We need a mobile robot that brings shelves to the pickers, because our customers' people spend half their shift walking. It drives under a four-legged shelf, lifts it, carries it to the pick station and puts it back. Full shelves weigh 1000 kg, with the weight up to 1.2 m above the floor. They are 1 m square, with 920 mm clear between the legs and a flat underside 300 mm up. The feet have to come at least 25 mm off the floor, within 4 s. Lanes are 1.25 m wide, so a shelf can't swing round when the robot takes a corner. At the station there's room, and there we want a full shelf given a quarter turn in under 3 s.

Plan on 1.8 m/s, 8 hours on a charge, dusty concrete with dips of 5 mm, and 5% ramps on which a loaded robot must stay put with the power off. There are printed codes on the floor and one under the middle of each shelf. The charging docks exist already: two power and two pilot contacts, centred 144 mm above the floor, 60 V and 40 A at most. Keep the robot under 220 kg, which is what our service lift table takes. It has to be built to ISO 3691-4, and people must be able to stop it from either end.

We'll make 2,000 a year, and I want the build cost under €7,500. We have our own machining, sheet metal, welding, painting and assembly. Outside we can get castings of all kinds, forgings, extrusions, mouldings, pressings, springs, gears, rubber parts and circuit boards, plus the usual catalogue drives and bearings.

---

## What the shelf and the lane dictate

A 1 m shelf measures 1.41 m across its corners, so it cannot turn in a 1.25 m lane. The body must spin under a shelf that keeps its heading. In plan I make the body a circle with two flats, so it spins within its own length.

The loads:

- Lift: shelf 1000 kg plus about 47 kg of moving structure, × 9.81 = 10.3 kN. I design for 15 kN.
- Rolling mass: about 1197 kg.
- Quarter turn: a 1 m square shelf has 1000 × (1² + 1²) / 12 = 167 kg m².
- 5% ramp: 1197 × 9.81 × 0.05 = 587 N.

## Choosing the layout

| Question | Option | Result at the brief's limits |
|---|---|---|
| Grip | Spring-loaded drive wheels | 1.6 kN on each is 3.2 kN; the empty robot weighs only 1.9 kN and would be lifted |
| | **Wheel and front caster on a rocker** | Wheel load rises with payload |
| Lift | Scissor | 400 mm arms folded into 70 mm lie at 10°; 10.3 / tan 10° = 58 kN |
| | Four ball screws | They work, but need four screws, nuts, thrust bearings and a belt, and wipers against dust; too dear |
| | **One crank, four bell cranks** | One servo, plain pins and bushes |
| Heading | Four steered drive wheels | Eight motors; too dear |
| | **Two drive wheels and a turntable** | Three motors |
| Base | Welded steel | 4 mm plate weighs 31 kg/m² against 16 for 6 mm aluminium, and every pad is welded on |
| | **Aluminium casting** | Ribs, pads and caster towers come in one piece |

## Keeping the drive wheels on the floor

The rocker's pivot is 200 mm from the wheel and 125 mm from the front caster. Rear casters are fixed to the base, 410 mm behind the centre. Each pivot carries 3.8 kN, so each wheel gets 3.8 × 125 / 325 = 1.5 kN, or about 1.6 kN with the drive's own weight. In forward travel the front casters trail 22 mm toward the pivots, which takes about 0.2 kN off each wheel. A 20 mm pin in a 25.5 mm hole limits the swing to 2.9° each way, about 10 mm at the wheel.

Each 200 mm wheel has a 750 W servo and a 15:1 hub reducer whose tapered bearings carry the wheel. 3000 / 15 = 200 rpm gives 2.1 m/s. Peak torque of 100 N·m a side gives 2.0 kN, or 1.67 m/s². The spring brakes hold 2 × 3.2 × 15 / 0.1 = 960 N.

Under braking the chassis tips about the pivots. With the load 1.2 m up, that takes about 2.0 m/s², more than the motors' peak with a full shelf.

## Sixty millimetres of lift from half a turn

The bell cranks have 80 mm lift arms and 84 mm tie arms, and swing 22° either side of level. A 30 mm crank throw and a 159 mm rod cover that in 171°, close to dead centre at both ends. Raised, the full load leaves only about 46 N·m at the crank, so the brake has an easy job.

Mid-stroke torque is about 10.3 kN × 30 mm = 309 N·m without friction. I estimate 355 with it, against the 300:1 reducer's rated 450. At 55°/s the stroke takes 3.1 s.

The rod pushes with up to 11.3 kN. Less one tie rod's pull of 2.5 kN, under 9 kN reaches the shaft there, mostly on one 6206 bearing with a static rating of 11.2 kN.

Two 30 mm columns guide the frame. The loaded base sags and leans them by a few thousandths of a radian, by estimate. Ball bushings dislike that edge load, so the guides are plain bronze.

## Turning a full shelf

A 400 W servo drives through 25:1 and a 20-tooth pinion on the 140 teeth of a slewing ring: 175:1 in all. The 280 N·m peak is 40 N·m at the pinion, the reducer's rating. 280 / 167 = 1.68 rad/s², so 90° from rest to rest takes 2 × √(1.57 / 1.68) = 1.9 s before friction. The turntable carries no wiring and needs no slip ring. A steel band under its rim keeps fingers out of the hood's opening when raised.

## Materials and processes at 2,000 a year

| Pieces | Material | Process | What it asks of the shape |
|---|---|---|---|
| Base, lift frame, turntable | A356-T6 | Sand cast, milled | Draft; ribs that feed heavy spots |
| Rockers, bearing blocks, reducer mount | Ductile iron | Sand cast, bored | Stock on seats only |
| Bell cranks | 42CrMo4 | Drop forged, bored, broached | 5° draft |
| Links, tie rods, crank rod | S355 | Laser-cut, faced, reamed | Flat, 11 mm |
| Pins; columns | 42CrMo4; hardened shafting | Turned and ground; cut and tapped | Round |
| Cross shafts; crank disc | C45; 42CrMo4 | Turned; keyways milled | Round |
| Pinion | 16MnCr5 | Hobbed, case-hardened | Keyed bore |
| Rims; tyres | 6061-T6; TPU | Turned; moulded on | 8 mm tread |
| Hood, bezels, centre cover, camera shroud | ABS | Injection moulded | Even walls, draft |
| End panels; lenses | PC-ABS; opal PC | Injection moulded | Windows along the corner diagonals |
| Decks, brackets, strap, stays, sills; guards | S235; DC01 | Laser-cut, bent or rolled | One thickness each |
| Pads | NBR, EPDM | Die-cut | Flat |
| Boards | FR4 | Etched, reflowed | Flat |

The price aim favours castings and mouldings, whose tooling spreads over 2,000 sets a year and whose shapes replace brackets and welding. It also puts four motors on two dual-axis drives.

## Power, stopping and cables

The bought battery holds 50.4 V × 50 Ah = 2,520 Wh. Eight hours at 230 W average take 1,840 Wh, and worn to 80% the pack still holds 2,016; one of 39 Ah would be down to 1,572. Casters, front deck and turntable leave the case no room to grow, so it holds 140 dense cells of 5 Ah, 21 mm across and 70 mm high, in two layers of 5 × 14. They cost more, and bring the pack to about 18 kg. Both ends have a stop button and a contact edge. A safety controller also watches the front lidar and opens two contactors in series.

Battery leads run along the right flank and the front end's signals along the left, over bridges that double as mudguards. Cables to the rockers and lift frame hang in free loops. Two cameras sit back to back on the spin axis behind glass, one reading the floor and one the shelf.

## Building it and getting back in

Casters, columns and rockers go into the base first, then shafts, lift drive and rods. Cameras and drives follow, then the lift frame, battery, decks, boards, end panels and turntable. Wheels go on through gates in the skirt, closed by bolted sills, and the hood comes last. For service, four screws free the hood; with a sill off too, a wheel comes out sideways.

## Check against the brief

The model that follows has no safety-rated limit on its speed in reverse and no safety-rated scanner in front, and both hold up its release.

| Target | Verdict |
|---|---|
| 1000 kg | Lift torque and shaft bearings meet it by calculation. The lift reducer's bearing has still to be checked for the rod's 11.3 kN side load, the base casting for strength and fatigue, and the front casters for braking from 1.8 m/s; 15 kN proof load to be tested |
| Under a 300 mm shelf | Met: 275 mm |
| Feet 25 mm clear | Top rises to 335, so 35 mm; met if sag and dips take under 10, and the sag has still to be worked out |
| Lift in 4 s | Met by calculation: 3.1 s plus ramps |
| Between legs, 920 mm | Met: 837 mm over the hood's screws |
| Spin in a 1.25 m lane | Met: about 1,097 mm over the stop buttons, which also passes the legs, 920 × √2 = 1,301 mm apart across the corners |
| Shelf keeps its heading | Met by the turntable |
| Quarter turn in 3 s | 1.9 s before friction; to be tested |
| 1.8 m/s | Met: 2 m/s |
| Load 1.2 m up | Met by calculation for weight up to 60 mm forward of centre, with the braking cap; how far off the shelves' weight lies has still to be found |
| Hold on 5% | Met: 960 N against 587; climbing takes 29 of the 34 N·m rated at each wheel, before rolling resistance. That leaves 0.8% of the weight, and small casters take more, so how long the motors can climb above their rating is to be worked out |
| 5 mm dips | Met: about 10 mm at the wheel |
| 8 h | Met by calculation with a new pack run flat: 2,520 / 230 = 11.0 h. With one worn to 80%, 2,016 / 230 = 8.8 h is too close to call until the 230 W average is worked out from a shift's runs and tested |
| Dust | Sealed bearings, glass over cameras; to be tested |
| 220 kg | Met: 197 kg estimated |
| Floor and shelf codes | A camera for each; reading to be tested |
| Dock | Height and limits met: contacts at 144 mm, 14 × 4.2 = 58.8 V, 30 A; the contacts' spacing must be taken from the docks |
| Stop from either end | Met: a button at each end, 150 mm up; a carried shelf overhangs it by about 80 mm, so the reach is to be tested |
| ISO 3691-4 | Missed until reverse is held to a safe creep and a PL d safety scanner replaces the obstacle lidar; the rest is to be assessed |
| €7,500 | Not costed, which must be done before release, safety scanner included; served by the single-servo lift, shared drives, castings and mouldings |

Trade-offs, of which only the second is settled:

- A load more than about 30 mm forward of centre needs gentler braking than the motors' peak, and so does a part-full shelf with its weight as high, which the same torque stops harder. So with a shelf up the drives must cap deceleration, and acceleration in reverse, at 0.7 m/s², a setting that isn't in the model yet. The raised weight is 1,135 mm above the pivots. Counted without the chassis, which helps, it may lie 200 − 1,135 × (0.7 + 0.49) / 9.81 = 62 mm forward of centre when facing down a 5% ramp, whatever the shelf weighs. How far off the worst shelf's weight lies has still to be found; beyond 60 mm the cap must come down. A stop from 1.8 m/s takes 1.8² / (2 × 0.7) = 2.3 m instead of 1.0, and the lidar's stopping zone grows with it; the contactors open after 3 s, when the stop is over. If the power fails on the move, the spring brakes act without the cap: 960 / 397 = 2.4 m/s² with 200 kg on, if the tyres grip. How far forward such a weight may lie has to be worked out, then tested with part-full shelves.
- At the standing wheel loads the motors' peak needs a friction of 2.0 / 3.2 = 0.63, and more when pulling away or with the front casters trailing, so the floor sets the usable acceleration.
- The rear has no lidar; in reverse the contact edge does the work. So a safety-rated limit, which may need dearer drives, must hold reverse to a creep at which tests show that the edge stops the robot before it hurts anyone. Still to be worked out are that speed, and how the limit tells reversing from a spin, in which one wheel also turns backward.
- The battery has no hatch. It should come out forward with the lift raised and hood, front panel, deck and strap off; that path is untried, and must be proved on the model first.
- The strap's flat top is only 2 mm thick and may bow instead of squeezing its pad. It needs folded edges, or a softer pad.

design.py (build123d, millimetres) builds the pieces and their assembly, and ends with product, the parts list, where each made piece names the folder of its shop programs. Its other words: bodies: what moves as one, the first standing still; joins: how the copies of a body hold; joints: a tree, each at 0 in the pose drawn; stops: copies that meet at the end of a range; loops: pins that close a linkage; couples: gears, screws, belts and cables; rolls: how it runs on the floor; order: each copy with the way it comes from, and how far; show: about six seconds of the product at work; along: threaded on before the wire is fixed; carries: the load of its use; yearly: how many are made in a year; spec: the ratings, loads, sizes and flows of such a product; drives: what moves each axis; tools: tool points with their payload; unit: two parts of one bought reducer or screw; harnesses: wires and cables with their ends, holds and runs, cut to length; tolerances: datums, sizes and fits that matter, by piece. Part 1 of 4:

FILE: design.py
"""Shelf-lifting warehouse robot for 1000 kg: two drive wheels on rockers, a crank lift and a turntable.

The front is toward -y, the robot's left toward +x, and the origin lies on the floor under the turntable's centre.
"""
import math
from collections import namedtuple
from functools import cache

from build123d import *


# ---------------------------------------------------------------- outside
LENGTH, WIDTH, HEIGHT = 1095, 830, 275
SKIRT_R, SKIRT_TOP_R, SKIRT_Z0, SKIRT_KNEE, SKIRT_Z1 = 541, 532, 28, 58, 72
EDGE_Z, EDGE_H, EDGE_SPAN, EDGE_RAMP = 45, 14, 96, 15  # contact edge: middle, height, degrees of arc, slope of its ends
EDGE_LEAD = 25  # degrees from the end's middle, where the edge's lead passes the skirt
WALL = 3.5
COVER_Z0, COVER_R, COVER_X, COVER_DRAFT, CORNER_R = 30, 533, 415.5, 2.6, 36
CREASE_Z = (218, 200, 240)  # foot of the bevel: middle of an end, corner, middle of a flank
SHOULDER_Z = (244, 222, 257)  # top of the bevel, likewise
SHOULDER_R, SHOULDER_X = 508, 400
CROWN_R, CROWN_Z, OPENING_R = 388, 271, 391
SEAM, ROOF_LIP, BLEND, BOND, COVER_SEAT = 1, 6, 4, 0.15, WALL + 0.06
LEDGE = (370, 10, 2.5)  # on each end panel, under the hood's edge: length, lap, thickness
PANEL_Z0 = SKIRT_Z1 + 2 * SEAM  # the skirt's top stays as cast
TONGUE_Y, TONGUE_SLANT, TONGUE_Z0, TONGUE_R = 219, 21, 40, 30  # the hood's flank, twice as long as this at the skirt's top
HOOD_SCREW_Y, HOOD_SCREW_Z = 178, 56
PANEL_SCREW_ANGLE, PANEL_SCREW_Z = 16.5, 84
LENS_ANGLE, LENS_PROUD, LENS_WALL, LENS_FLANGE = 45, 0.5, 2.5, 4
MOULD_R, REBATE_R, EDGE_BREAK = 1.5, 0.8, 0.4  # inside corners of the small mouldings, the root of a lens's flange, chamfer on cut edges that a hand meets
LENS_TIP, LENS_THROAT, LENS_BACK = -138, 14, 86  # across the corner's diagonal
LENS_Z0, LENS_Z1, LENS_ARM, LENS_RISE = 81, 214, 23, 10
LIDAR_RECESS = (150, 52, 174)  # width, height, middle above the floor
CHARGE_RECESS = (100, 76, 144)
STOP_AT, STOP_HOLE, BUTTON_HOLE = (40, 150), 22.3, 19.2  # degrees from the end's middle, height
RESET_AT, KEY_SWITCH_AT = (35, 164), (31.5, 146)
FRONT_BUTTONS, REAR_BUTTONS = [RESET_AT], [RESET_AT, KEY_SWITCH_AT]
TABLE_R, WELL_R, CENTRE_R = 388, 95, 217
PAD_R, PAD_T, PAD_GAP, PADS = 282, 3, 16, 12

# ---------------------------------------------------------------- running gear
DRAFT, FORGE_DRAFT, STOCK, ROOT_R, CAST_ROOM = 1.5, 5, 2, 2, 3
FLOOR_Z, DRIVE_Z, SEAT_Z, BED_Z, SPINE_Z, RIB, RIM = 34, 37, 40, 46, 64, 10, 13
FEED_Y, FEED_W, FEED_Z = 122, 28, 50  # ribs through which the risers reach the bosses beside the wheel gates
SILL, SILL_SCREW, WHEEL_GATE = (25, 270, 10), (399, 121), 208  # the sill closes the gate in the skirt through which a wheel comes off
WHEEL_D, WHEEL_W, TRACK = 200, 50, 720
RIM_D, RIM_RECESS = 184, 160  # a tread of 8, the thickest that can be injected
AXLE_Z = WHEEL_D / 2
HUB_D, HUB_FLANGE, HUB_CIRCLE, RIM_STEP, RIM_WEB = 120, 152, 138, 10, 15
ROCKER_X, ROCKER_T, ROCKER_RING, ROCKER_BORE, ROCKER_CIRCLE = 308, 24, 148, 110, 128
PIVOT_Y, PIVOT_D, PIVOT_HUB, FORK_W, LUG_T, LUG_Z = -200, 25, 56, 40, 26, 124  # with 1000 kg at 1.2 m the rear casters stay down to 2 m/s2 of braking
STOP_ARM, STOP_PIN, STOP_ROOM = 55, 20, 25.5
SWING = math.degrees(2 * math.asin((STOP_ROOM - STOP_PIN) / 4 / STOP_ARM))
KEEPER_T, KEEPER_HOLES = 4, [(-29, 11), (-29, -11)]
FRONT_CASTER, REAR_CASTER = (265, -325), (140, 410)
CASTER_Z, CASTER_PLATE, CASTER_PITCH, CASTER_D, TRAIL = 90, (96, 76, 8), (76, 56), 65, 22
WELL_D, CASTER_SEAT, DECK_Z, DECK_T = 140, 126, 103, 4
WHEEL_RATIO, LIFT_RATIO, TURN_RATIO = 15, 300, 25

# ---------------------------------------------------------------- lift and turntable drive
STROKE, THROW, LEVER, TIE_ARM, LINK, CRANK_ROD = 60, 30, 80, 84, 108, 159
SHAFT_Y, SHAFT_Z, SHAFT_D, SEAT_D = (-120, 270), 80, 45, 40
LEVER_X, LEVER_T, LEVER_HUB, LEVER_HUB_W, EYE_D = 162, 20, 64, 60, 38
KEY, KEY_ANGLES = (12, 8, 56, 5), (0, 120)  # DIN 6885: width, height, length, depth in the shaft; two keys in each hub
BEARING = (30, 62, 16)  # 6206
SPACER_W, BLOCK_W, BLOCK_L, BLOCK_D, BLOCK_PITCH, BLOCK_FOOT, DOWEL_PITCH = 6, 24, 116, 78, 96, 28, 64
DOWEL_L, DOWEL_DEPTH = 16, 7.5  # in blind holes, so that none can drop out
BEARING_X = LEVER_X + LEVER_HUB_W / 2 + SPACER_W
BLOCK_X = BEARING_X - 1 + BLOCK_W / 2
PIN_D, PIN_HEAD, BUSH_D, BUSH_FLANGE, ROD_T, END_PLAY, SIDE_PLAY = 20, (26, 3), 24, 2, 11, 0.5, 0.8
PIN_SHANK, PIN_PRESS = PIN_D - 0.03, PIN_D + 0.04  # 20 f7 slips into the seats and runs in the bushes; 20 s6 holds the crank pin in its disc
PIN_RELIEF, PIN_TAIL, PIN_EDGE, SET_SCREW = PIN_D - 0.6, 4, 0.8, (6, 8)  # head and circlip keep a pin in, and a set screw keeps it from turning
BUSH_PLAY, BUSH_PRESS = 0.06, 0.04  # the bore closes by 0.035 as a bush is pressed in
CLIP_T, CLIP_GROOVE = 1.2, (19, 1.3)  # DIN 471
EYE_W, ROD_PLATE = ROD_T + BUSH_FLANGE, 12  # rods and links are faced, as rolled plate is too uneven for the pins' side play
LINK_X, TIE_X = LEVER_X + LEVER_T / 2 + BUSH_FLANGE + SIDE_PLAY, LEVER_X - LEVER_T / 2 - EYE_W - SIDE_PLAY  # inner faces
LUG_X, LIFT_Y = LINK_X + EYE_W + SIDE_PLAY, 195
CRANK_AT, CRANK_D, CRANK_T, CRANK_SEAT, CRANK_PILOT, CRANK_CIRCLE = (120, 106), 96, 22, 18.5, 30, 66
CRANK_X = EYE_W - TIE_X + BUSH_FLANGE + 2 * SIDE_PLAY  # the disc's outer face
MOUNT_X, MOUNT_T, MOUNT_D, MOUNT_BORE, MOUNT_CIRCLE = -68, 20, 138, 100, 118
MOUNT_FEET, MOUNT_FOOT, MOUNT_BOLTS = 170, (28, 20, 58), (28, 47)
GUIDES, COLUMN_D, COLUMN_Z0, POST_D, POST_Z = [(side * 254, SHAFT_Y[0]) for side in (1, -1)], 30, 58, 56, 104
BUSHING = (45, 64, 74, 10, 60)  # plain guide bush in the LMF30 size: body, length, flange, its thickness, bolt circle
GUIDE_PLAY, GUIDE_LEAD = 0.06, 0.5  # its bore is 30 E7, chamfered at both ends
BUSHING_Z, GUIDE_BOSS, BUSHING_FLOAT = 176, (92, 154), 1  # top of the flange; diameter and foot of the frame's boss; one bushing is piloted, the other floats until it is tightened on its column
FRAME_HALF, FRAME_Z0, FRAME_Z1, FRAME_HOLE, CAP_D, CAP_T, CAP_PAD = 212, 182, 202, 250, 38, 6, 3
MODULE, RING_TEETH, PINION_TEETH, BACKLASH, PINION_W, PINION_BORE = 3, 140, 20, 0.15, 30, 16
RING_BORE, RING_RACE, RING_H, RING_STEP, INNER_CIRCLE, OUTER_CIRCLE = 280, 344, 40, 6, 308, 378
PINION_ANGLE, PINION_Z = 8 * 360 / RING_TEETH - 90, FRAME_Z1 + 5
ANGLE_BOX, TURN_MOTOR_Z = 62, 115
TABLE_Z0, TABLE_Z1, TABLE_DECK, CENTRE_T, CENTRE_CIRCLE = FRAME_Z1 + RING_H, HEIGHT - PAD_T, 7, 4, 400
RING_COLLAR, TABLE_LIP, TABLE_RIM_Z, WELL_DEPTH = OUTER_CIRCLE + 28, 3, 255, 72  # the turntable's lip is piloted on the gear ring's collar
GUARD_R, GUARD_T, GUARD_Z, GUARDS, GUARD_SPAN, GUARD_HOLES = TABLE_R - 2.5, 1, (209, 266), 4, 89.8, (-41, 0, 41)  # a band under the rim shuts the hood's opening over the whole stroke
HOME_R, HOME_ANGLE, FLAG_Z, FLAG_BOSS, SWITCH_L, SENSING_GAP = 335, 222, 248, 22, 65, 2.5
Servo = namedtuple("Servo", "side pilot circle bolt shaft reach stator brake encoder")
SERVO_750, SERVO_400 = Servo(80, 70, 90, 6, 19, 35, 102, 37, 26), Servo(60, 50, 70, 5, 14, 30, 88, 32, 25)
ENCODER_CAP, ENCODER_OUTLET = (60, 22), 47  # a wheel motor's round cap passes under the tie rod, and its lead leaves behind the axle

# ---------------------------------------------------------------- electrics
BOARD_T, STANDOFF = 1.6, 10
DECK_TOP, BOARD_Z = DECK_Z + DECK_T, DECK_Z + STANDOFF
BATTERY, BATTERY_Y, STRAP_Y, STRAP_Z = (370, 158, 160), -354, -410, 60
STRAP_HALF, BATTERY_PAD = BATTERY[0] / 2 + 1.4, (240, 18, 5)
BATTERY_TOP = SEAT_Z + BATTERY[2]
STRAP_TOP = BATTERY_TOP + 0.8 * BATTERY_PAD[2] + 2
DRIVE, DRIVE_AT = (96, 140, 45), (342, 214)
RESISTOR, RESISTOR_AT, RESISTOR_OUTLET, RESISTOR_EARS = (48, 66, 26), (263, 256), -25, [(18.5, 17.5), (-18.5, -17.5)]
COMPUTER, COMPUTER_AT = (92, 120, 45), (-238, 116, SPINE_Z)
SAFETY, SAFETY_AT = (104, 96, 40), (6, 384)
POWER_BOARD, POWER_AT, BATTERY_STUDS, STUD_SEAT = (180, 104), (-150, 388), [(-78, -4), (-78, -26)], 4
CONTROL_BOARD, CONTROL_AT = (150, 96), (150, 386)
PANEL_BOARD, PANEL_AT = (84, 44), (112, -466)
CONTACTOR, CONTACTORS = (34, 38, 40), [(-14, 26), (26, 26), (66, 26)]
CONTACT_PINS = [(side * x, y) for side in (1, -1) for x in (7, 11) for y in (-10, -14)]
COIL_PINS, MIRROR_PINS = [(-6, 14), (6, 14)], [(-12, 14), (12, 14)]
LIGHT_V, LIGHT_Z, LIGHT_POSTS = 484, 152, [(58, 0), (-120, 59), (-120, -59)]
BEZEL_Y, BEZEL_WALL, BEZEL_FLANGE = 502, 2.5, 8
LIDAR, SOCKET, SPEAKER_AT = (104, 56, 84), (64, 40, 66), (-120, -465)
CAMERA, CAMERA_Z, CAMERA_SPAN, RING_LIGHT, RING_POSTS = (38, 38, 28), 140, 130, (70, 24), [(14, 14), (-14, -14)]
SHROUD_D, SHROUD_Z, SHROUD_WALL, SHROUD_LEG_D, SHROUD_LEGS = 206, (46, 119), 2.5, 15, [(48, 0), (-48, 0)]  # heights of floor and rim above the camera bridge
UPPER_PANE, LOWER_PANE, PANE_T, PANE_LAP = 78, 94, 2, 5
TRAY_X, TRAY_Y, TRAY_Z, TRAY_W, TRAY_TOP, TRAY_TIE, TRAY_FOOT_Z = 353, 108, 216, 52, 46, 45, 60  # the cable bridges are the wheels' mudguards too
FOOT, FOOT_HOLE = 26, 17  # feet of the folded brackets
SWITCH_X, SWITCH_FOOT_Z, FRAME_TIE = 240, SPINE_Z, (-192, -238)
DECK_SCREWS = [(side * 46, 442) for side in (1, -1)]
STAY_ANGLE, STAY_R, STAY = 24.5, 493, (36, 40, 3)  # each post holds a deck down and carries an end panel's stay; the stay's width, drop and thickness
COVER_POST = (13, 90, 16, 20)  # across flats, height, stud, depth of thread
STAY_Z = DECK_TOP + COVER_POST[1]
PITCH = {3: 0.5, 4: 0.7, 5: 0.8, 6: 1, 8: 1.25, 10: 1.5, 12: 1}  # M12 is the switches' fine thread
CLEARANCE = {3: 3.4, 4: 4.5, 5: 5.5, 6: 6.6, 8: 9, 10: 11}

UP, DOWN, LEFT, RIGHT, BACK, AHEAD = (0, 0, 1), (0, 0, -1), (1, 0, 0), (-1, 0, 0), (0, 1, 0), (0, -1, 0)
SIDES, ENDS, CENTRE, CUT = (1, -1), (0, 180), [(0, 0)], Mode.SUBTRACT
Hole = namedtuple("Hole", "at along d depth kind")  # kind: drill, ream, tap, flat (counterbore), sink or bore


# ---------------------------------------------------------------- features
def sin(a):
    return math.sin(math.radians(a))


def cos(a):
    return math.cos(math.radians(a))


def tan(a):
    return math.tan(math.radians(a))


def polar(radius, angle, about=(0, 0)):
    return about[0] + radius * cos(angle), about[1] + radius * sin(angle)


def heading(a, b):
    return math.degrees(math.atan2(b[1] - a[1], b[0] - a[0]))


def circle_of(d, count, start=0.0, about=(0, 0)):
    return [polar(d / 2, start + 360 * k / count, about) for k in range(count)]


def corners_of(size, about=(0, 0), inset=0):
    return [(about[0] + i * (size[0] / 2 - inset), about[1] + j * (size[1] / 2 - inset)) for i in SIDES for j in SIDES]


def both(*points):
    return [(side * x, y) for x, y in points for side in SIDES]


def prisms(points, size, z0, z1, taper=0.0, mode=Mode.ADD, plane=Plane.XY):
    """Extrudes a circle (a diameter) or a rectangle (length, width, corner radius) at each point."""
    with BuildSketch(plane.offset(z0)) as outline:
        with Locations(*points):
            if not isinstance(size, tuple):
                Circle(size / 2)
            elif len(size) == 2:
                Rectangle(*size)
            else:
                RectangleRounded(*size)
    drafted(outline.sketch, z1 - z0, taper, mode, plane)


def drafted(sketch, height, taper=DRAFT, mode=Mode.ADD, plane=Plane.XY):
    """Extrudes along the plane's normal, or against it if the height is negative, narrowing by the taper."""
    way, solids = plane.z_dir * math.copysign(1, height), []
    for face in sketch.faces():
        solid = extrude(face, abs(height), dir=way, mode=Mode.PRIVATE).solid()
        walls = [wall for wall in solid.faces() if abs(wall.normal_at().dot(way)) < 0.5]
        solids.append(solid.draft(walls, Plane(face.center(), z_dir=way), taper) if taper else solid)
    add(solids, mode=mode)


def turned(*profile, mode=Mode.ADD):
    """Revolves an outline of (diameter, z) about z."""
    with BuildSketch(Plane.XZ) as section:
        Polygon(*[(d / 2, z) for d, z in profile], align=None)
    revolve(section.sketch, Axis.Z, mode=mode)


def holes(kind, d, depth, points, z, way=-1, plane=Plane.XY):
    return [Hole(tuple(plane.from_local_coords((x, y, z))), tuple(plane.z_dir * way), d, depth, kind) for x, y in points]


def cut_holes(table):
    """A tapped hole is drilled three pitches deeper than its thread, a reamed one a millimetre deeper."""
    tools = []
    for hole in table:
        plane, r = Plane(hole.at, z_dir=hole.along), hole.d / 2
        tools.append(Solid.make_cone(r + 1, 0, r + 1, plane.offset(-1)) if hole.kind == "sink" else Solid.make_cylinder(r, hole.depth + 1, plane.offset(-1)))
        if hole.kind == "tap":
            tools.append(Solid.make_cylinder(round(hole.d - PITCH[hole.d], 1) / 2, hole.depth + 3 * PITCH[hole.d], plane))
        if hole.kind == "ream":
            tools.append(Solid.make_cylinder(r - 0.15, hole.depth + 1, plane))
    add(tools, mode=CUT)


def round_roots(part, *levels):
    """Rounds the inside corners that lie at those heights."""
    fillet([edge for z in levels for edge in part.edges().filter_by_position(Axis.Z, z - 0.01, z + 0.01) if edge.is_interior], ROOT_R)


def arm_outline(a, b, d_a, d_b):
    """Two circles and the tangents between them."""
    way, spread = heading(a, b), math.degrees(math.acos((d_a - d_b) / 2 / math.dist(a, b)))
    with BuildSketch() as arm:
        Polygon(polar(d_a / 2, way - spread, a), polar(d_b / 2, way - spread, b), polar(d_b / 2, way + spread, b), polar(d_a / 2, way + spread, a), align=None)
        for centre, d in ((a, d_a), (b, d_b)):
            with Locations(centre):
                Circle(d / 2)
    return arm.sketch


def gear_outline(teeth):
    """Involute teeth of 20 degrees; the middle of a tooth lies on +x."""
    pitch = MODULE * teeth / 2
    base, root, tip = pitch * cos(20), pitch - 1.25 * MODULE, pitch + MODULE
    involute = lambda r: math.tan(t := math.acos(min(1, base / r))) - t
    half = lambda r: math.degrees((math.pi * MODULE / 2 - BACKLASH) / 2 / pitch + involute(pitch) - involute(r))
    radii = [max(base, root), pitch, tip]
    with BuildSketch() as gear:
        with BuildLine():
            edges = []
            for k in range(teeth):
                at = lambda r, side, tooth=k: polar(r, 360 * tooth / teeth + side * half(r))
                edges += [Edge.make_three_point_arc(*[at(r, side) for r in radii]) for side in SIDES]
                edges += [Edge.make_line(at(root, side), at(base, side)) for side in SIDES if base > root]
                edges += [Edge.make_line(at(tip, -1), at(tip, 1)), Edge.make_line(at(root, 1), at(root, -1, k + 1))]
            add(edges)
        make_face()
    return gear.sketch


def folded(line, width, thickness, table):
    """A strip bent along a middle line in XZ, with an inside radius of one thickness."""
    with BuildPart() as strip:
        with BuildLine(Plane.XZ):
            FilletPolyline(*line, radius=1.5 * thickness)
        with BuildSketch(Plane.YZ.offset(line[0][0])):
            with Locations((0, line[0][1])):
                Rectangle(width, thickness)
        sweep()
        cut_holes(table)
    return strip.part


def hat(half_span, height, thickness, bevel=0):
    """Middle line of a bridge with two feet on z = 0, and with bevelled shoulders if asked."""
    low, high = thickness / 2, height - thickness / 2
    half = [*[(half_span - bevel, high)] * bool(bevel), (half_span, high - bevel), (half_span, low), (half_span + FOOT, low)]
    return [*[(-x, z) for x, z in reversed(half)], *half]


# ---------------------------------------------------------------- the linkage, lowered, as (y, z)
TILT = math.degrees(math.asin(STROKE / 2 / LEVER))
LEVER_PINS = [polar(LEVER, 180 + TILT, (y, SHAFT_Z)) for y in SHAFT_Y]
TIE_PINS = [polar(TIE_ARM, 90 + TILT, (y, SHAFT_Z)) for y in SHAFT_Y]
FRAME_PIN_Z = LEVER_PINS[1][1] + math.sqrt(LINK ** 2 - (LEVER_PINS[1][0] - LIFT_Y) ** 2)
FRAME_PINS = [(-LIFT_Y, FRAME_PIN_Z), (LIFT_Y, FRAME_PIN_Z)]


def crank_angle(tilt):
    pin = polar(TIE_ARM, 90 + tilt, (SHAFT_Y[1], SHAFT_Z))
    span = math.dist(CRANK_AT, pin)
    return heading(CRANK_AT, pin) + math.degrees(math.acos((span ** 2 + THROW ** 2 - CRANK_ROD ** 2) / (2 * span * THROW)))


CRANK_DOWN, CRANK_SWEEP = crank_angle(TILT), crank_angle(TILT) - crank_angle(-TILT)
CRANK_PIN = polar(THROW, CRANK_DOWN, CRANK_AT)
PINION_AT, HOME_AT = polar(MODULE * (RING_TEETH + PINION_TEETH) / 2, PINION_ANGLE), polar(HOME_R, HOME_ANGLE)


# ---------------------------------------------------------------- covers
def girdle(radius, half_width, heights):
    """Points and tangents of a closed line round the body: an arc at each end, two flanks and four corners. radius and half_width depend on the height."""
    z_end, z_corner, z_flank = heights
    reach = math.degrees(math.asin((half_width(z_corner) - CORNER_R) / (radius(z_corner) - CORNER_R)))
    flank_y = (radius(z_corner) - CORNER_R) * cos(reach)
    steps = [k / 6 for k in range(-6, 7)]
    arch = lambda top, t, power: z_corner + (top - z_corner) * (1 - t * t) ** power
    end = Edge.make_spline([Vector(radius(z) * sin(reach * t), -radius(z) * cos(reach * t), z) for t in steps for z in [arch(z_end, t, 1)]])
    flank = Edge.make_spline([Vector(half_width(z), flank_y * t, z) for t in steps for z in [arch(z_flank, t, 1.5)]])
    long = [end, flank, end.rotate(Axis.Z, 180), flank.rotate(Axis.Z, 180)]
    corners = [Edge.make_spline([a @ 1, b @ 0], [a % 1, b % 0]) for a, b in zip(long, long[1:] + long[:1])]
    return [(edge @ (k / 12), edge % (k / 12)) for pair in zip(long, corners) for edge in pair for k in range(12)]


@cache
def skin(inset=0.0):
    """The body's outer form, or the form that lies inset under it: drafted wall, bevel and roof."""
    lean = lambda size: lambda z: size - (z - COVER_Z0) * tan(COVER_DRAFT)
    foot = girdle(lean(COVER_R), lean(COVER_X), [COVER_Z0 - inset] * 3)
    crease = girdle(lean(COVER_R), lean(COVER_X), CREASE_Z)
    shoulder = girdle(lambda z: SHOULDER_R, lambda z: SHOULDER_X, SHOULDER_Z)
    crown = [(Vector(p.X, p.Y).normalized() * CROWN_R + Vector(0, 0, CROWN_Z), Vector(-p.Y, p.X).normalized()) for p, _ in shoulder]
    blend = [[(p + ((a - p).normalized() * (1 - t) ** 2 + (b - p).normalized() * t ** 2) * BLEND, way) for (a, _), (p, way), (b, _) in zip(crease, shoulder, crown)] for t in (0, 0.5, 1)]
    rows, lines = [foot, crease, *blend, crown], []
    for below, line, above in zip([None, *rows], rows, [*rows[1:], None]):
        points = []
        for k, (p, way) in enumerate(line):
            normals = [way.cross((other[k][0] - p) * sign).normalized() for other, sign in ((below, -1), (above, 1)) if other]
            out = (normals[0] + normals[-1]) if below and above else Vector(way.Y, -way.X)
            points.append(p - out * (inset / out.dot(normals[0])))
        lines.append([Edge.make_spline((points + points[:1])[k:k + 13], parameters=list(range(13))) for k in range(0, len(points), 12)])
    faces = [Face.make_surface_from_curves(a, b) for low, high in zip(lines, lines[1:]) for a, b in zip(low, high)]
    return Solid(Shell([*faces, Face(Wire(lines[0])), Face(Wire(lines[-1]))])).fix()


def radial(angle, radius, z=0):
    """A plane that looks outward at that angle from the front, with y up."""
    return Plane((radius * sin(angle), -radius * cos(angle), z), x_dir=(cos(angle), sin(angle), 0), z_dir=(sin(angle), -cos(angle), 0))


def roof_outline(grow=0.0):
    """The seam between hood and end panels, from above."""
    with BuildSketch() as plan:
        Circle(SHOULDER_R - ROOF_LIP + grow)
        Rectangle(2 * (SHOULDER_X - ROOF_LIP + grow), LENGTH, mode=Mode.INTERSECT)
        fillet(plan.vertices(), CORNER_R - ROOF_LIP + grow)
    return plan.sketch


def tongue_outline(grow=0.0):
    """The hood's flank, from the side."""
    half = lambda z: TONGUE_Y + grow / cos(TONGUE_SLANT) + (z - PANEL_Z0) * tan(TONGUE_SLANT)
    low, high = TONGUE_Z0 - grow, HEIGHT + 10
    with BuildSketch() as side:
        Polygon((-half(low), low), (half(low), low), (half(high), high), (-half(high), high), align=None)
        fillet(side.vertices().group_by(Axis.Y)[0], TONGUE_R + grow)
    return side.sketch


def lens_outline(grow=0.0):
    """The C of a corner light, seen along the corner's diagonal."""
    low, high = LENS_Z0 + LENS_ARM, LENS_Z1 - LENS_ARM
    corners = [(LENS_TIP, LENS_Z0, 6), (LENS_BACK, LENS_Z0, 20), (LENS_BACK, LENS_Z1, 20), (LENS_TIP, LENS_Z1 + LENS_RISE, 12),
               (LENS_TIP, high + LENS_RISE, 6), (LENS_THROAT, high, 8), (LENS_THROAT, low, 8), (LENS_TIP, low, 9)]
    with BuildSketch() as face:
        Polygon(*[c[:2] for c in corners], align=None)
        for u, z, r in corners:
            fillet(face.vertices().sort_by_distance((u, z, 0))[0], r)
        if grow:
            offset(amount=grow)
    return face.sketch


def on_panel(angle, z):
    """The end panel's outer face at that place."""
    return Plane(Location(radial(angle, COVER_R - (z - COVER_Z0) * tan(COVER_DRAFT), z)) * Rot(-COVER_DRAFT, 0, 0))


def on_flank(y, z):
    return Plane(Pos(0, y) * Location(radial(90, COVER_X - (z - COVER_Z0) * tan(COVER_DRAFT), z)) * Rot(-COVER_DRAFT, 0, 0))


def at_ends(places):
    return [Rot(0, 0, end) * Location(place) for end in ENDS for place in places]


def holes_at(kind, d, depth, places, z=0.0):
    return [hole for place in places for hole in holes(kind, d, depth, CENTRE, z, plane=Plane(Location(place)))]


HOOD_SCREWS = at_ends([on_flank(side * HOOD_SCREW_Y, HOOD_SCREW_Z) for side in SIDES])
PANEL_SCREWS = at_ends([on_panel(side * PANEL_SCREW_ANGLE, PANEL_SCREW_Z) for side in SIDES])
STAYS = at_ends([Rot(0, 0, side * STAY_ANGLE - 90) * Pos(STAY_R, 0) for side in SIDES])
COVER_POSTS = [tuple(stay.position)[:2] for stay in STAYS]
HOOD_HOLES = holes_at("drill", 6.6, WALL + 3, HOOD_SCREWS)


def panel_holes(buttons):
    return [*holes_at("drill", 6.6, WALL + 3, PANEL_SCREWS[:2]), *holes_at("drill", STOP_HOLE, WALL + 9, [on_panel(*STOP_AT)]),
            *holes_at("drill", BUTTON_HOLE, WALL + 9, [on_panel(*at) for at in buttons])]


@cache
def cover_shell():
    with BuildPart() as shell:
        add(skin())
        add(skin(WALL), mode=CUT)
        prisms(CENTRE, 2 * OPENING_R, 0, HEIGHT, mode=CUT)
    return shell.part


def hood_share(grow):
    with BuildPart() as share:
        extrude(Plane.XY.offset(CREASE_Z[1]) * roof_outline(grow), HEIGHT - CREASE_Z[1])
        extrude(Plane.YZ * tongue_outline(grow), WIDTH, both=True)
    return share.part


def blank_hood():
    with BuildPart() as hood:
        add(cover_shell())
        add(hood_share(0), mode=Mode.INTERSECT)
    return hood.part


def make_hood():
    with BuildPart() as hood:
        add(blank_hood())
        cut_holes(HOOD_HOLES)
    return hood.part


def lens_prism(grow, taper=0.0):
    with BuildPart() as prism:
        drafted(radial(LENS_ANGLE, LIGHT_V - 14) * lens_outline(grow), 70, taper, plane=radial(LENS_ANGLE, 0))
    return prism.part


def hood_room(depth=WALL + 0.1):
    with BuildPart() as room:
        add(hood_share(SEAM))
        add(skin(depth), mode=CUT)
    return room.part


@cache
def blank_panel():
    (length, lap, thick), slope = LEDGE, (CROWN_Z - SHOULDER_Z[0]) / (SHOULDER_R - CROWN_R)
    with BuildPart() as ledge:
        with BuildSketch(Plane.XY.offset(SHOULDER_Z[0])) as plan:
            Circle(SHOULDER_R + thick)
            Circle(SHOULDER_R - ROOF_LIP - lap, mode=CUT)
            Rectangle(length, LENGTH, align=(Align.CENTER, Align.MAX), mode=Mode.INTERSECT)
        drafted(Pos(0, 0, 4) * plan.sketch, CREASE_Z[1] - SHOULDER_Z[0])
        add(skin(1), mode=Mode.INTERSECT)
        add(Pos(0, -ROOF_LIP, -ROOF_LIP * slope) * skin(WALL + thick), mode=CUT)  # the underside follows the roof's slope out into the bevel's wall
    with BuildPart() as panel:
        add([cover_shell(), ledge.part])
        prisms([(0, -LENGTH / 2)], (LENGTH, LENGTH), PANEL_Z0, HEIGHT, mode=Mode.INTERSECT)
        add(hood_room(), mode=CUT)
        add([lens_prism(0), lens_prism(0).mirror(Plane.YZ)], mode=CUT)
    return panel.part


def recess_prism(recess, length):
    """One half of the middle window, which flares along the corner's diagonal."""
    inner = math.sqrt((COVER_R - WALL - (recess[2] - COVER_Z0) * tan(COVER_DRAFT)) ** 2 - recess[0] ** 2 / 4)
    with BuildPart() as prism:
        with BuildSketch(radial(0, BEZEL_Y, recess[2])):
            with Locations((BEZEL_Y - inner, 0)):
                RectangleRounded(*recess[:2], 6)
        extrude(amount=length, dir=radial(LENS_ANGLE, 0).z_dir)
        split(bisect_by=Plane.YZ)
    return prism.part


def windowed_panel(recess):
    half = recess_prism(recess, 50)
    with BuildPart() as panel:
        add(blank_panel())
        add([half, half.mirror(Plane.YZ)], mode=CUT)
    return panel.part


def end_panel(recess, buttons):
    with BuildPart() as panel:
        add(windowed_panel(recess))
        cut_holes(panel_holes(buttons))
    return panel.part


def make_front_panel():
    return end_panel(LIDAR_RECESS, FRONT_BUTTONS)


def make_rear_panel():
    return end_panel(CHARGE_RECESS, REAR_BUTTONS)


def round_lens_floor(form, radius):
    """Rounds the creases of the curved floor, and then the edge all round where it meets the C's drafted wall."""
    floor, pull = form.faces().filter_by(GeomType.BSPLINE), radial(LENS_ANGLE, 0).z_dir
    normals = {edge: [face.normal_at(edge @ 0.5) for face in floor if edge in face.edges()] for edge in floor.edges()}
    fillet([edge for edge, pair in normals.items() if pair[0].get_angle(pair[-1]) > 10], 2 * MOULD_R)
    wall = form.faces().filter_by(lambda face: 0.001 < abs(face.normal_at().dot(pull)) < 0.02).edges()
    fillet([edge for edge in form.faces().filter_by(GeomType.BSPLINE).edges() if edge in wall], radius)


@cache
def make_button_side_lens():
    """A hollow C that stands in the panel's window, with a flange to bond it by and three posts for its board."""
    board = radial(LENS_ANGLE, LIGHT_V, LIGHT_Z)
    with BuildPart() as rebate:
        add(lens_prism(LENS_FLANGE + 2))
        add(lens_prism(-0.1, 0.7), mode=CUT)
        add(skin(WALL + BOND), mode=CUT)
        round_lens_floor(rebate, REBATE_R)
    with BuildPart() as hollow:
        add(lens_prism(-LENS_WALL, 0.7))
        add(skin(LENS_WALL - LENS_PROUD), mode=Mode.INTERSECT)
        round_lens_floor(hollow, MOULD_R)
    with BuildPart() as posts:
        prisms(LIGHT_POSTS, 5.6, 0, 60, -0.6, plane=board)
        add(skin(1), mode=Mode.INTERSECT)
    with BuildPart() as lens:
        add(lens_prism(LENS_FLANGE))
        add(skin(-LENS_PROUD), mode=Mode.INTERSECT)
        add(skin(WALL + LENS_WALL), mode=CUT)
        add(rebate.part, mode=CUT)
        add(hollow.part, mode=CUT)
        add(posts.part)
        prisms(LIGHT_POSTS, 2.3, 0, 10, 0.5, CUT, board)
    return lens.part


def make_plain_side_lens():
    with BuildPart() as lens:
        add(make_button_side_lens())
        mirror(about=Plane.YZ, mode=Mode.REPLACE)
    return lens.part


def end_wall(inset):
    """The cone of an end panel's wall."""
    with BuildPart() as cone:
        prisms(CENTRE, 2 * (COVER_R - inset), COVER_Z0, HEIGHT, COVER_DRAFT)
    return cone.part


def funnel(recess, window, grow):
    with BuildPart() as form:
        for y, (w, h) in ((BEZEL_Y - grow, (window[0] + 8, window[1] + 6)), (COVER_R - 5, recess[:2])):
            with BuildSketch(radial(0, y, recess[2])):
                RectangleRounded(w + 2 * grow, h + 2 * grow, 5 + grow)
        loft()
        fillet(form.faces().sort_by(Axis.Y)[-1].edges(), MOULD_R + grow)
    return form.part


LIDAR_WINDOW, CHARGE_WINDOW = (112, 36), (58, 52)


def bezel(recess, window):
    with BuildPart() as frame:
        prisms([(0, recess[2])], (recess[0] + 2 * BEZEL_FLANGE, recess[1] + 2 * BEZEL_FLANGE, 10), BEZEL_Y, COVER_R, plane=Plane.XZ)
        add(end_wall(WALL + BEZEL_WALL), mode=CUT)
        add(funnel(recess, window, BEZEL_WALL))
        add(end_wall(WALL + BOND), mode=Mode.INTERSECT)
        fillet([edge for edge in frame.edges() if edge.is_interior], MOULD_R)
        add(funnel(recess, window, 0), mode=CUT)
        prisms([(0, recess[2])], (*window, 3), BEZEL_Y - 5, BEZEL_Y + 1, mode=CUT, plane=Plane.XZ)
    return frame.part


def make_lidar_bezel():
    return bezel(LIDAR_RECESS, LIDAR_WINDOW)


def make_charge_bezel():
    return bezel(CHARGE_RECESS, CHARGE_WINDOW)


# ---------------------------------------------------------------- base
BLOCKS = [(side * BLOCK_X, y) for y in SHAFT_Y for side in SIDES]
BLOCK_SCREWS = [(x, y + way * BLOCK_PITCH / 2) for x, y in BLOCKS for way in SIDES]
BLOCK_DOWELS = [(x, y + way * DOWEL_PITCH / 2) for x, y in BLOCKS for way in SIDES]
MOUNT_SCREWS = [(MOUNT_X - x, CRANK_AT[0] + way * MOUNT_FEET / 2) for x in MOUNT_BOLTS for way in SIDES]
MOUNT_DOWELS = [(MOUNT_X - MOUNT_T / 2, CRANK_AT[0] + way * MOUNT_FEET / 2) for way in SIDES]
CAMERA_FEET, STRAP_FEET = both((CAMERA_SPAN / 2 + FOOT_HOLE, -10)), both((STRAP_HALF + FOOT_HOLE, STRAP_Y))
TRAY_FEET = [(side * TRAY_X, way * (TRAY_Y + FOOT_HOLE)) for side in SIDES for way in SIDES]
DRIVE_SCREWS = [at for drive in both(DRIVE_AT) for at in corners_of(DRIVE, drive, 6)]
COMPUTER_SCREWS = corners_of(COMPUTER, COMPUTER_AT, 6)
SWITCH_FEET = [(SWITCH_X + x, LIFT_Y) for x in (FOOT_HOLE, 2 * FOOT_HOLE)]
RESISTOR_SCREWS = [(x + u, y + v) for x, y in both(RESISTOR_AT) for u, v in RESISTOR_EARS]
SILL_X, SILL_SCREWS = (WIDTH - SILL[0]) / 2, both(*[(SILL_SCREW[0], way * SILL_SCREW[1]) for way in SIDES])
TOWER_Z, PANEL_LUG_Z = DECK_Z - CAST_ROOM, PANEL_SCREW_Z + 10
REAR_CASTER_SCREWS = [at for caster in both(REAR_CASTER) for at in corners_of(CASTER_PITCH, caster)]
LUG_FACE = ROCKER_X + FORK_W / 2 + LUG_T
BASE_PADS = [  # places, size, height of the milled face
    (BLOCKS, (BLOCK_W + 2, BLOCK_L + 2, 5), SEAT_Z),
    ([(MOUNT_X - MOUNT_FOOT[2] / 2, CRANK_AT[0] + way * MOUNT_FEET / 2) for way in SIDES], (MOUNT_FOOT[2] - 6, MOUNT_FOOT[0] + 2, 5), SPINE_Z),
    (CAMERA_FEET, (24, 44, 5), SPINE_Z), (both(DRIVE_AT), (DRIVE[0] + 4, DRIVE[1] + 4, 6), DRIVE_Z), (both(RESISTOR_AT), (RESISTOR[0] - 4, RESISTOR[1], 5), DRIVE_Z),
    (both((120, BATTERY_Y)), (RIB, BATTERY[1] - 30, 4), SEAT_Z),
    (COMPUTER_SCREWS, 16, COMPUTER_AT[2]), ([(SWITCH_X + 26, LIFT_Y)], (42, 28, 5), SWITCH_FOOT_Z),
    (STRAP_FEET, 16, STRAP_Z), (TRAY_FEET, (44, 20, 5), TRAY_FOOT_Z), (SILL_SCREWS, (20, 24, 3), SKIRT_Z1 + CAST_ROOM),
    (COVER_POSTS[:2], (26, 28, 8), DECK_Z), (COVER_POSTS[2:], 28, DECK_Z), (DECK_SCREWS, 16, DECK_Z)]
BASE_BEDS = [  # two spines carry the lift's forces from the pivots to the rear casters, under shafts, wheel motors and crank: outline, height; each has its mirror image
    ([(115, -55), (277, -55), (277, 90), (215, 158), (115, 158)], BED_Z),
    ([(108, -268), (127, -268), (127, 343), (100, 343), (80, 234), (80, 186), (106, 165), (106, 75), (52, 42), (52, -100)], SHAFT_Z - SHAFT_D / 2 - CAST_ROOM),
    ([(56, -88), (125, -88), (125, 46), (186, 58), (186, 104), (252, 170), (252, 206), (196, 206), (196, 165), (139, 165), (139, 232), (86, 232), (86, 190), (125, 152), (125, 84), (56, 38)], SPINE_Z - CAST_ROOM)]
BASE_FEEDS = [  # they join what is heavy to a spine or a guide post, and so to its riser: from x, to x, y, width, height; each has its mirror image
    (200, SILL_SCREW[0] + 8, FEED_Y, FEED_W, FEED_Z), (GUIDES[0][0], SILL_SCREW[0] + 8, -FEED_Y, FEED_W, FEED_Z),
    (BLOCK_X, 234, SHAFT_Y[0], POST_D, SEAT_Z + STOCK), (BLOCK_X - 10, 234, SHAFT_Y[1] - BLOCK_L / 2, FEED_W, SEAT_Z + STOCK)]
BLOCK_FACING = (BLOCK_W + 6, BLOCK_L + 8, 10)  # what the cutter clears round a bearing block
BASE_RIBS = [  # from, to, height; each has its mirror image
    ((0, -52), (275, -52), 85), ((275, -52), (275, PIVOT_Y + 10), 85), ((0, -266), (218, -266), 80), ((232, -55), (232, -258), 78), ((216, -266), (231, -256), 76),
    ((235, PIVOT_Y), (268, PIVOT_Y), 78), ((231, 186), (231, 349), 72), ((0, 342), (229, 342), 70), ((233, 341), (404, 326), 68),
    ((0, -442), (204, -442), 60), ((204, -452), (197, -490), 56),
    ((345, PIVOT_Y - 15), (404, PIVOT_Y - 15), 68), ((0, 232), (118, 232), 72), ((233, 300), (404, 300), 60), ((60, -445), (72, -524), 56)]
CAMERA_WINDOW = Hole((0, 0, FLOOR_Z), DOWN, LOWER_PANE - 2 * PANE_LAP, FLOOR_Z - SKIRT_Z0 + 0.5, "bore")
PANE_SEAT = Hole((0, 0, SKIRT_Z0), UP, LOWER_PANE + 2, PANE_T + 0.5, "bore")
FLANK_SEAT = on_flank(0, 0).offset(-COVER_SEAT)
SILL_SEAT = (both((SILL_X + 10, 0)), (SILL[0] + 21, SILL[1] + 0.6, 10))
BASE_WINDOWS = [(both((358, 0)), (68, 176, 10)), (both((318, 0)), (66, 108, 10)), (both((WIDTH / 2, 0)), (80, WHEEL_GATE, 6)), (both(FRONT_CASTER), WELL_D - 4),
                (both(*[(LEVER_X + 5, y + 2) for y, _ in LEVER_PINS]), (44, 52, 6))]
FORK_CUTS = [(ROCKER_X, FORK_W, 66), (LUG_FACE + 10, 20, 78)]  # middle, width and floor of the cuts that face the pivot lugs
FORK_Y = (PIVOT_Y - STOP_ARM - 30, PIVOT_Y + 32)
BASE_TOP_HOLES = [
    *holes("tap", 8, 15, BLOCK_SCREWS, SEAT_Z), *holes("ream", 8, DOWEL_DEPTH, BLOCK_DOWELS, SEAT_Z),
    *holes("ream", 8, DOWEL_DEPTH, MOUNT_DOWELS, SPINE_Z), *holes("tap", 10, 22, MOUNT_SCREWS, SPINE_Z), *holes("tap", 5, 12, CAMERA_FEET, SPINE_Z),
    *holes("tap", 5, 11, DRIVE_SCREWS, DRIVE_Z), *holes("tap", 4, 10.5, RESISTOR_SCREWS, DRIVE_Z), *holes("tap", 5, 12, COMPUTER_SCREWS, COMPUTER_AT[2]),
    *holes("tap", 5, 12, SWITCH_FEET, SWITCH_FOOT_Z), *holes("tap", 5, 12, STRAP_FEET, STRAP_Z), *holes("tap", 5, 12, TRAY_FEET, TRAY_FOOT_Z),
    *holes("drill", 6.6, SKIRT_Z1 - SKIRT_Z0, SILL_SCREWS, SKIRT_Z1 + CAST_ROOM), *holes("tap", 5, 12, DECK_SCREWS, DECK_Z), *holes("tap", 8, 15, COVER_POSTS, DECK_Z), *holes("tap", 8, 15, REAR_CASTER_SCREWS, TOWER_Z)]
COLUMN_BORES = holes("bore", COLUMN_D, POST_Z - COLUMN_Z0, GUIDES, POST_Z)
BASE_UNDER_HOLES = [*holes("drill", 9, COLUMN_Z0 - SKIRT_Z0 + 1, GUIDES, SKIRT_Z0, 1), *holes("flat", 15, 15, GUIDES, SKIRT_Z0, 1)]
BASE_SIDE_HOLES = [
    *holes_at("tap", 5, 16, HOOD_SCREWS, -WALL), *holes_at("tap", 5, 13, PANEL_SCREWS, -WALL),
    *holes_at("drill", 7, RIM + 7, at_ends([radial(EDGE_LEAD, SKIRT_R, EDGE_Z)])),
    *[hole for side in SIDES for kind, d, depth, points in (("ream", PIVOT_D, 2 * LUG_T + FORK_W + 14, CENTRE), ("ream", STOP_PIN, LUG_T + 8, [(-STOP_ARM, 0)]), ("tap", 5, 12, KEEPER_HOLES))
      for hole in holes(kind, d, depth, [(PIVOT_Y + y, AXLE_Z + z) for y, z in points], side * LUG_FACE, -side, Plane.YZ)]]


def flank_recess():
    """The milled seat of the hood's flank."""
    with BuildPart() as recess:
        extrude(FLANK_SEAT * tongue_outline(SEAM), RIM, dir=FLANK_SEAT.z_dir)
    return recess.part


def base_casting(stock):
    with BuildPart() as room:
        with BuildSketch(Plane.XY.offset(FLOOR_Z)) as plan:
            Circle(SKIRT_R - RIM)
            Rectangle(WIDTH - 2 * RIM, LENGTH, mode=Mode.INTERSECT)
            fillet(plan.vertices(), 5)
        drafted(plan.sketch, SKIRT_Z1 - FLOOR_Z, -DRAFT)
    with BuildPart() as lugs:
        for side in SIDES:
            prisms([(0, 15 - COVER_R)], (RIM, 38, 4), FLOOR_Z, PANEL_LUG_Z, DRAFT, plane=Plane.XY.rotated((0, 0, side * PANEL_SCREW_ANGLE)))
        add(end_wall(COVER_SEAT - stock) + Solid.make_cylinder(SKIRT_TOP_R - 1, SKIRT_Z1), mode=Mode.INTERSECT)
    with BuildPart() as rests:  # they back the panels' corners when a stop button is struck
        for side in SIDES:
            prisms([(0, 11 - COVER_R)], (RIB, 20, 3), FLOOR_Z, LENS_Z0 + 1, DRAFT, plane=Plane.XY.rotated((0, 0, side * STOP_AT[0])))
        add(Pos(0, 0, SKIRT_Z1) * Solid.make_cylinder(SKIRT_R, 20) - end_wall(WALL + LENS_WALL + 0.3), mode=CUT)
    with BuildPart() as base:
        turned((0, SKIRT_Z0), (2 * SKIRT_R, SKIRT_Z0), (2 * SKIRT_R - 2, SKIRT_KNEE), (2 * SKIRT_R - 7, SKIRT_KNEE + 8), (2 * SKIRT_TOP_R, SKIRT_Z1), (0, SKIRT_Z1))
        prisms(CENTRE, (WIDTH, 2 * LENGTH), SKIRT_Z0, SKIRT_Z1, DRAFT, Mode.INTERSECT)
        add(room.part, mode=CUT)
        for height in sorted({rib[2] for rib in BASE_RIBS}):
            ribs = []
            for a, b in ((a, b) for start, end, z in BASE_RIBS if z == height for a, b in (zip(both(start), both(end)) if start[0] else [both(end)])):
                ribs += (Pos(0, 0, FLOOR_Z) * arm_outline(a, b, RIB, RIB)).faces()
            drafted(Sketch(ribs), height - FLOOR_Z)
        prisms(both(FRONT_CASTER), WELL_D + 14, FLOOR_Z, 54, DRAFT)
        prisms(both(REAR_CASTER), WELL_D + 18, FLOOR_Z, TOWER_Z, DRAFT)
        prisms(GUIDES, POST_D, FLOOR_Z, POST_Z + stock, DRAFT)
        prisms(both((ROCKER_X - (FORK_W + LUG_T) / 2 + 2, PIVOT_Y)), (LUG_T + 6, 54, 6), FLOOR_Z, LUG_Z, DRAFT)
        prisms(both((LUG_FACE - LUG_T / 2, PIVOT_Y - STOP_ARM / 2 + 1)), (LUG_T + 8, STOP_ARM + 54, 4), FLOOR_Z, LUG_Z, DRAFT)
        prisms(both((ROCKER_X, PIVOT_Y)), (FORK_W + 4, 36), FLOOR_Z, 58, DRAFT)
        for outline, z in BASE_BEDS:
            with BuildSketch(Plane.XY.offset(FLOOR_Z)) as bed:
                Polygon(*outline, align=None)
                fillet(bed.vertices(), 4)
                mirror(about=Plane.YZ)
            drafted(bed.sketch, z - FLOOR_Z)
        for points, size, z in BASE_PADS:
            prisms(points, size, FLOOR_Z, z + stock, DRAFT)
        for x0, x1, y, width, z in BASE_FEEDS:
            prisms(both(((x0 + x1) / 2, y)), (x1 - x0, width, 4), FLOOR_Z, z, DRAFT)
        prisms(both(REAR_CASTER), WELL_D, SKIRT_Z0, CASTER_Z + 1, DRAFT, CUT)
        prisms(both(REAR_CASTER), CASTER_SEAT, CASTER_Z + 2, CASTER_Z - stock, DRAFT)
        for points, size in BASE_WINDOWS:
            prisms(points, size, SKIRT_Z0, CASTER_Z, -DRAFT, CUT)
        round_roots(base.part, FLOOR_Z)
        with PolarLocations(0, 2):
            add([lugs.part, rests.part])
    return base.part


def make_base():
    recess = flank_recess()
    with BuildPart() as base:
        add(base_casting(0))
        with PolarLocations(0, 2):
            add(recess, mode=CUT)
        prisms(*SILL_SEAT, SKIRT_Z0, SKIRT_Z0 + SILL[2], mode=CUT)
        prisms(BLOCKS, BLOCK_FACING, SEAT_Z, SEAT_Z + STOCK + 1, mode=CUT)
        for x, width, z in FORK_CUTS:
            prisms(both((x, sum(FORK_Y) / 2)), (width, FORK_Y[1] - FORK_Y[0]), z, LUG_Z, mode=CUT)
        cut_holes([CAMERA_WINDOW, PANE_SEAT, *BASE_TOP_HOLES, *COLUMN_BORES, *BASE_UNDER_HOLES, *BASE_SIDE_HOLES])
    return base.part


SILL_HOLES = holes("tap", 6, SILL[2] + 2, [(SILL_SCREW[0] - SILL_X, way * SILL_SCREW[1]) for way in SIDES], SILL[2])


def sill_outline():
    with BuildSketch() as outline:
        Rectangle(*SILL[:2])
        fillet(outline.vertices().group_by(Axis.X)[0], 10)
    return outline.sketch


def make_wheel_sill():
    with BuildPart() as sill:
        extrude(sill_outline(), SILL[2])
        cut_holes(SILL_HOLES)
    return sill.part


# ---------------------------------------------------------------- rockers and wheels
SHELF_X, SHELF_Z, SHELF_T = FRONT_CASTER[1] - PIVOT_Y, FRONT_CASTER[0] - ROCKER_X, 2 * (AXLE_Z - CASTER_Z)
SHELF_L, PIVOT_BUSH_D, PIVOT_FACE, PIVOT_W = CASTER_PLATE[1] + 6, 30, 46, FORK_W - 2 * BUSH_FLANGE - END_PLAY
ROCKER_BORES = [*holes("bore", PIVOT_BUSH_D, PIVOT_W + 4, CENTRE, PIVOT_W / 2), *holes("bore", ROCKER_BORE, ROCKER_T + 3, [(-PIVOT_Y, 0)], ROCKER_T / 2),
                *holes("bore", STOP_ROOM, PIVOT_W + 4, [(-STOP_ARM, 0)], PIVOT_W / 2)]
ROCKER_HOLES = holes("drill", 6.6, ROCKER_T + 3, circle_of(ROCKER_CIRCLE, 8, 22.5, (-PIVOT_Y, 0)), ROCKER_T / 2)
SHELF_HOLES = holes("tap", 8, SHELF_T + 3, corners_of(CASTER_PITCH[::-1], (SHELF_X, SHELF_Z)), SHELF_T / 2, plane=Plane.XZ)

def rocker_casting(stock):
    """The pivot is the origin and the wheel lies on +x. It is symmetric about y = 0, so one casting serves both sides."""
    with BuildPart() as rocker:
        for way in SIDES:
            drafted(arm_outline((0, 0), (-PIVOT_Y, 0), PIVOT_HUB - 4, ROCKER_RING - 40), way * (ROCKER_T / 2 - 2))
            drafted(arm_outline((0, 0), (-STOP_ARM, 0), PIVOT_HUB, PIVOT_HUB - 4), way * (PIVOT_W / 2 - CAST_ROOM))
            prisms(CENTRE, PIVOT_FACE, 0, way * (PIVOT_W / 2 + stock), DRAFT)
            prisms([(-PIVOT_Y, 0)], ROCKER_RING, 0, way * (ROCKER_T / 2 + stock), DRAFT)
            prisms([(SHELF_X + 5, 0)], (SHELF_L + 10, SHELF_T + 8, 3), 0, ROCKER_T / 2 if way > 0 else SHELF_Z - CASTER_PLATE[0] / 2, DRAFT)
            prisms([(-PIVOT_Y, 0)], ROCKER_BORE - 5, 0, way * ROCKER_T, -DRAFT, CUT)
        round_roots(rocker.part, ROCKER_T / 2 - 2, 2 - ROCKER_T / 2)
        split(bisect_by=Plane((SHELF_X - SHELF_L / 2, 0, 1), z_dir=(1, 0, -1)))  # the shelf's corner clears the light board
    return rocker.part


def make_rocker():
    with BuildPart() as rocker:
        add(rocker_casting(0))
        prisms([(SHELF_X - 5, way * SHELF_T) for way in SIDES], (SHELF_L + 10, SHELF_T), -100, 20, mode=CUT)
        cut_holes(ROCKER_BORES + ROCKER_HOLES + SHELF_HOLES)
    return rocker.part


PIVOT_PIN_L, STOP_PIN_L, KEEPER_BITE = 2 * LUG_T + FORK_W, LUG_T + 14, 2.5


def chamfered(d, z0, z1, c=1.0, bore=0):
    """Outline of a round bar or ring with broken edges."""
    inside = [(bore + 2 * c, z1), (bore, z1 - c), (bore, z0 + c), (bore + 2 * c, z0)] if bore else [(0, z1), (0, z0)]
    return [(d - 2 * c, z0), (d, z0 + c), (d, z1 - c), (d - 2 * c, z1), *inside]


def groove(d, z0, z1):
    turned((d, z0), (d + 20, z0), (d + 20, z1), (d, z1), mode=CUT)


def kept_pin(d, length):
    with BuildPart() as pin:
        turned(*chamfered(d - 0.02, -length, KEEPER_T + 5))
        groove(d - 2 * KEEPER_BITE, -0.25, KEEPER_T + 0.25)
    return pin.part


def make_pivot_pin():
    return kept_pin(PIVOT_D, PIVOT_PIN_L)


def make_stop_pin():
    return kept_pin(STOP_PIN, STOP_PIN_L)


def make_keeper_plate():
    """It lies in the grooves of pivot pin and stop pin."""
    ends = (KEEPER_BITE - PIVOT_D / 2 - 0.4, STOP_PIN / 2 - KEEPER_BITE - STOP_ARM + 0.4)
    with BuildPart() as plate:
        prisms([(sum(ends) / 2, 0)], (ends[0] - ends[1], 40, 3), 0, KEEPER_T)
        prisms(KEEPER_HOLES, 5.5, 0, KEEPER_T, mode=CUT)
    return plate.part


RIM_HOLES = holes("drill", 6.6, RIM_WEB + 1, circle_of(HUB_CIRCLE, 8), RIM_STEP, 1)


def make_rim():
    recess, web = RIM_RECESS, RIM_STEP + RIM_WEB
    with BuildPart() as rim:
        turned((recess, 0), (RIM_D, 0), (RIM_D, WHEEL_W), (recess, WHEEL_W), (recess, web), (HUB_D, web), (HUB_D, RIM_STEP + 1), (HUB_D + 2, RIM_STEP), (recess, RIM_STEP))
        cut_holes(RIM_HOLES)
    return rim.part


def make_tyre():
    with BuildPart() as tyre:
        turned((RIM_D, 0), (WHEEL_D, 0), (WHEEL_D, WHEEL_W), (RIM_D, WHEEL_W))
        fillet(tyre.edges().filter_by(GeomType.CIRCLE).sort_by(SortBy.RADIUS)[-2:], 3)
    return tyre.part


# ---------------------------------------------------------------- lift
SHAFT_STEPS = [(BEARING[0] + 0.01, BEARING_X + BEARING[2]), (SEAT_D - 0.02, LEVER_X + LEVER_HUB_W / 2 - 0.2), (SHAFT_D, LEVER_X - LEVER_HUB_W / 2)]  # diameter, half length


def make_cross_shaft():
    half = [point for k, (d, z) in enumerate(SHAFT_STEPS) for point in ((SHAFT_STEPS[k - 1][0] * (k > 0), z), (d - 2, z), (d, z - 1))]
    with BuildPart() as shaft:
        turned(*half, *[(d, -z) for d, z in reversed(half)])
        for angle in KEY_ANGLES:
            with BuildSketch(radial(90 + angle, SEAT_D / 2 - KEY[3])):
                with Locations((0, LEVER_X), (0, -LEVER_X)):
                    SlotOverall(KEY[2], KEY[0], rotation=90)
            extrude(amount=KEY[1], mode=CUT)
    return shaft.part


LEVER_EYES, KEYWAY_TO = [(-LEVER, 0), (0, TIE_ARM)], SEAT_D / 2 + 3.3
LEVER_HOLES, LEVER_BORE = holes("ream", PIN_D, LEVER_T + 3, LEVER_EYES, LEVER_T / 2), holes("bore", SEAT_D, LEVER_HUB_W + 2, CENTRE, LEVER_HUB_W / 2)
EYE_ENDS = [Location(Plane((*eye, 0), z_dir=(*eye, 0))) for eye in LEVER_EYES]
LEVER_TAPS = holes_at("tap", SET_SCREW[0], 12, EYE_ENDS, EYE_D / 2)


def bell_crank_forging(stock):
    with BuildSketch() as web:
        for eye in LEVER_EYES:
            add(arm_outline((0, 0), eye, LEVER_HUB - 6, EYE_D - 6))
        fillet(web.vertices().sort_by_distance((-LEVER_HUB / 2, LEVER_HUB / 2, 0))[0], 16)
    with BuildPart() as lever:
        for way in SIDES:
            drafted(web.sketch, way * (LEVER_T / 2 - 2), FORGE_DRAFT)
            prisms(CENTRE, LEVER_HUB, 0, way * (LEVER_HUB_W / 2 + stock), FORGE_DRAFT)
            prisms(LEVER_EYES, EYE_D, 0, way * (LEVER_T / 2 + stock), FORGE_DRAFT)
        round_roots(lever.part, LEVER_T / 2 - 2, 2 - LEVER_T / 2)
    return lever.part


def make_bell_crank():
    with BuildPart() as lever:
        add(bell_crank_forging(0))
        cut_holes(LEVER_HOLES + LEVER_BORE + LEVER_TAPS)
        for angle in KEY_ANGLES:
            prisms([(KEYWAY_TO / 2, 0)], (KEYWAY_TO, KEY[0]), -LEVER_HUB_W, LEVER_HUB_W, mode=CUT, plane=Plane.XY.rotated((0, 0, angle)))
    return lever.part


SPACER_D = (BEARING[0] + 0.2, 40, 48)  # bore, the collar that meets the bearing's inner ring, outside


def make_shaft_spacer():
    bore, collar, outside = SPACER_D
    with BuildPart() as spacer:
        turned((bore, 0), (outside, 0), (outside, SPACER_W - 2), (collar, SPACER_W - 2), (collar, SPACER_W), (bore, SPACER_W))
    return spacer.part


def dowel_holes(x, z, foot):
    """The reamed hole locates a bracket, the drilled one clocks it."""
    return holes("ream", 8, 11, [(x, z)], foot, plane=Plane.XZ) + holes("drill", 8.1, 11, [(-x, z)], foot, plane=Plane.XZ) + holes("sink", 9.4, 4.7, both((x, z)), foot, plane=Plane.XZ)


BLOCK_H = SHAFT_Z - SEAT_Z
BLOCK_SEAT = holes("bore", BEARING[1] + 0.02, BEARING[2] + 1.4, CENTRE, BLOCK_W / 2)  # 62 H7: the block slides on its bearing until it finds its dowels
BLOCK_LEAD_IN = holes("sink", BEARING[1] + 1.6, 0.8, CENTRE, BLOCK_W / 2)
BLOCK_HOLES = [*holes("drill", 9, BLOCK_FOOT + 3, both((BLOCK_PITCH / 2, 0)), BLOCK_H, plane=Plane.XZ), *dowel_holes(DOWEL_PITCH / 2, 0, BLOCK_H)]
BLOCK_SPOTS = holes("flat", 15, 2, both((BLOCK_PITCH / 2, 0)), BLOCK_H - BLOCK_FOOT - 2, 1, Plane.XZ)


def bearing_block_casting():
    with BuildSketch() as outline:
        Circle(BLOCK_D / 2)
        with Locations((0, -BLOCK_H - STOCK)):
            RectangleRounded(BLOCK_L, BLOCK_FOOT + STOCK + 1, 1.5, align=(Align.CENTER, Align.MIN))
    with BuildPart() as block:
        drafted(Pos(0, 0, BLOCK_W / 2) * outline.sketch, -BLOCK_W)
        prisms(CENTRE, BEARING[1] - 8, BLOCK_W / 2, -BLOCK_W / 2, -DRAFT, CUT)
    return block.part
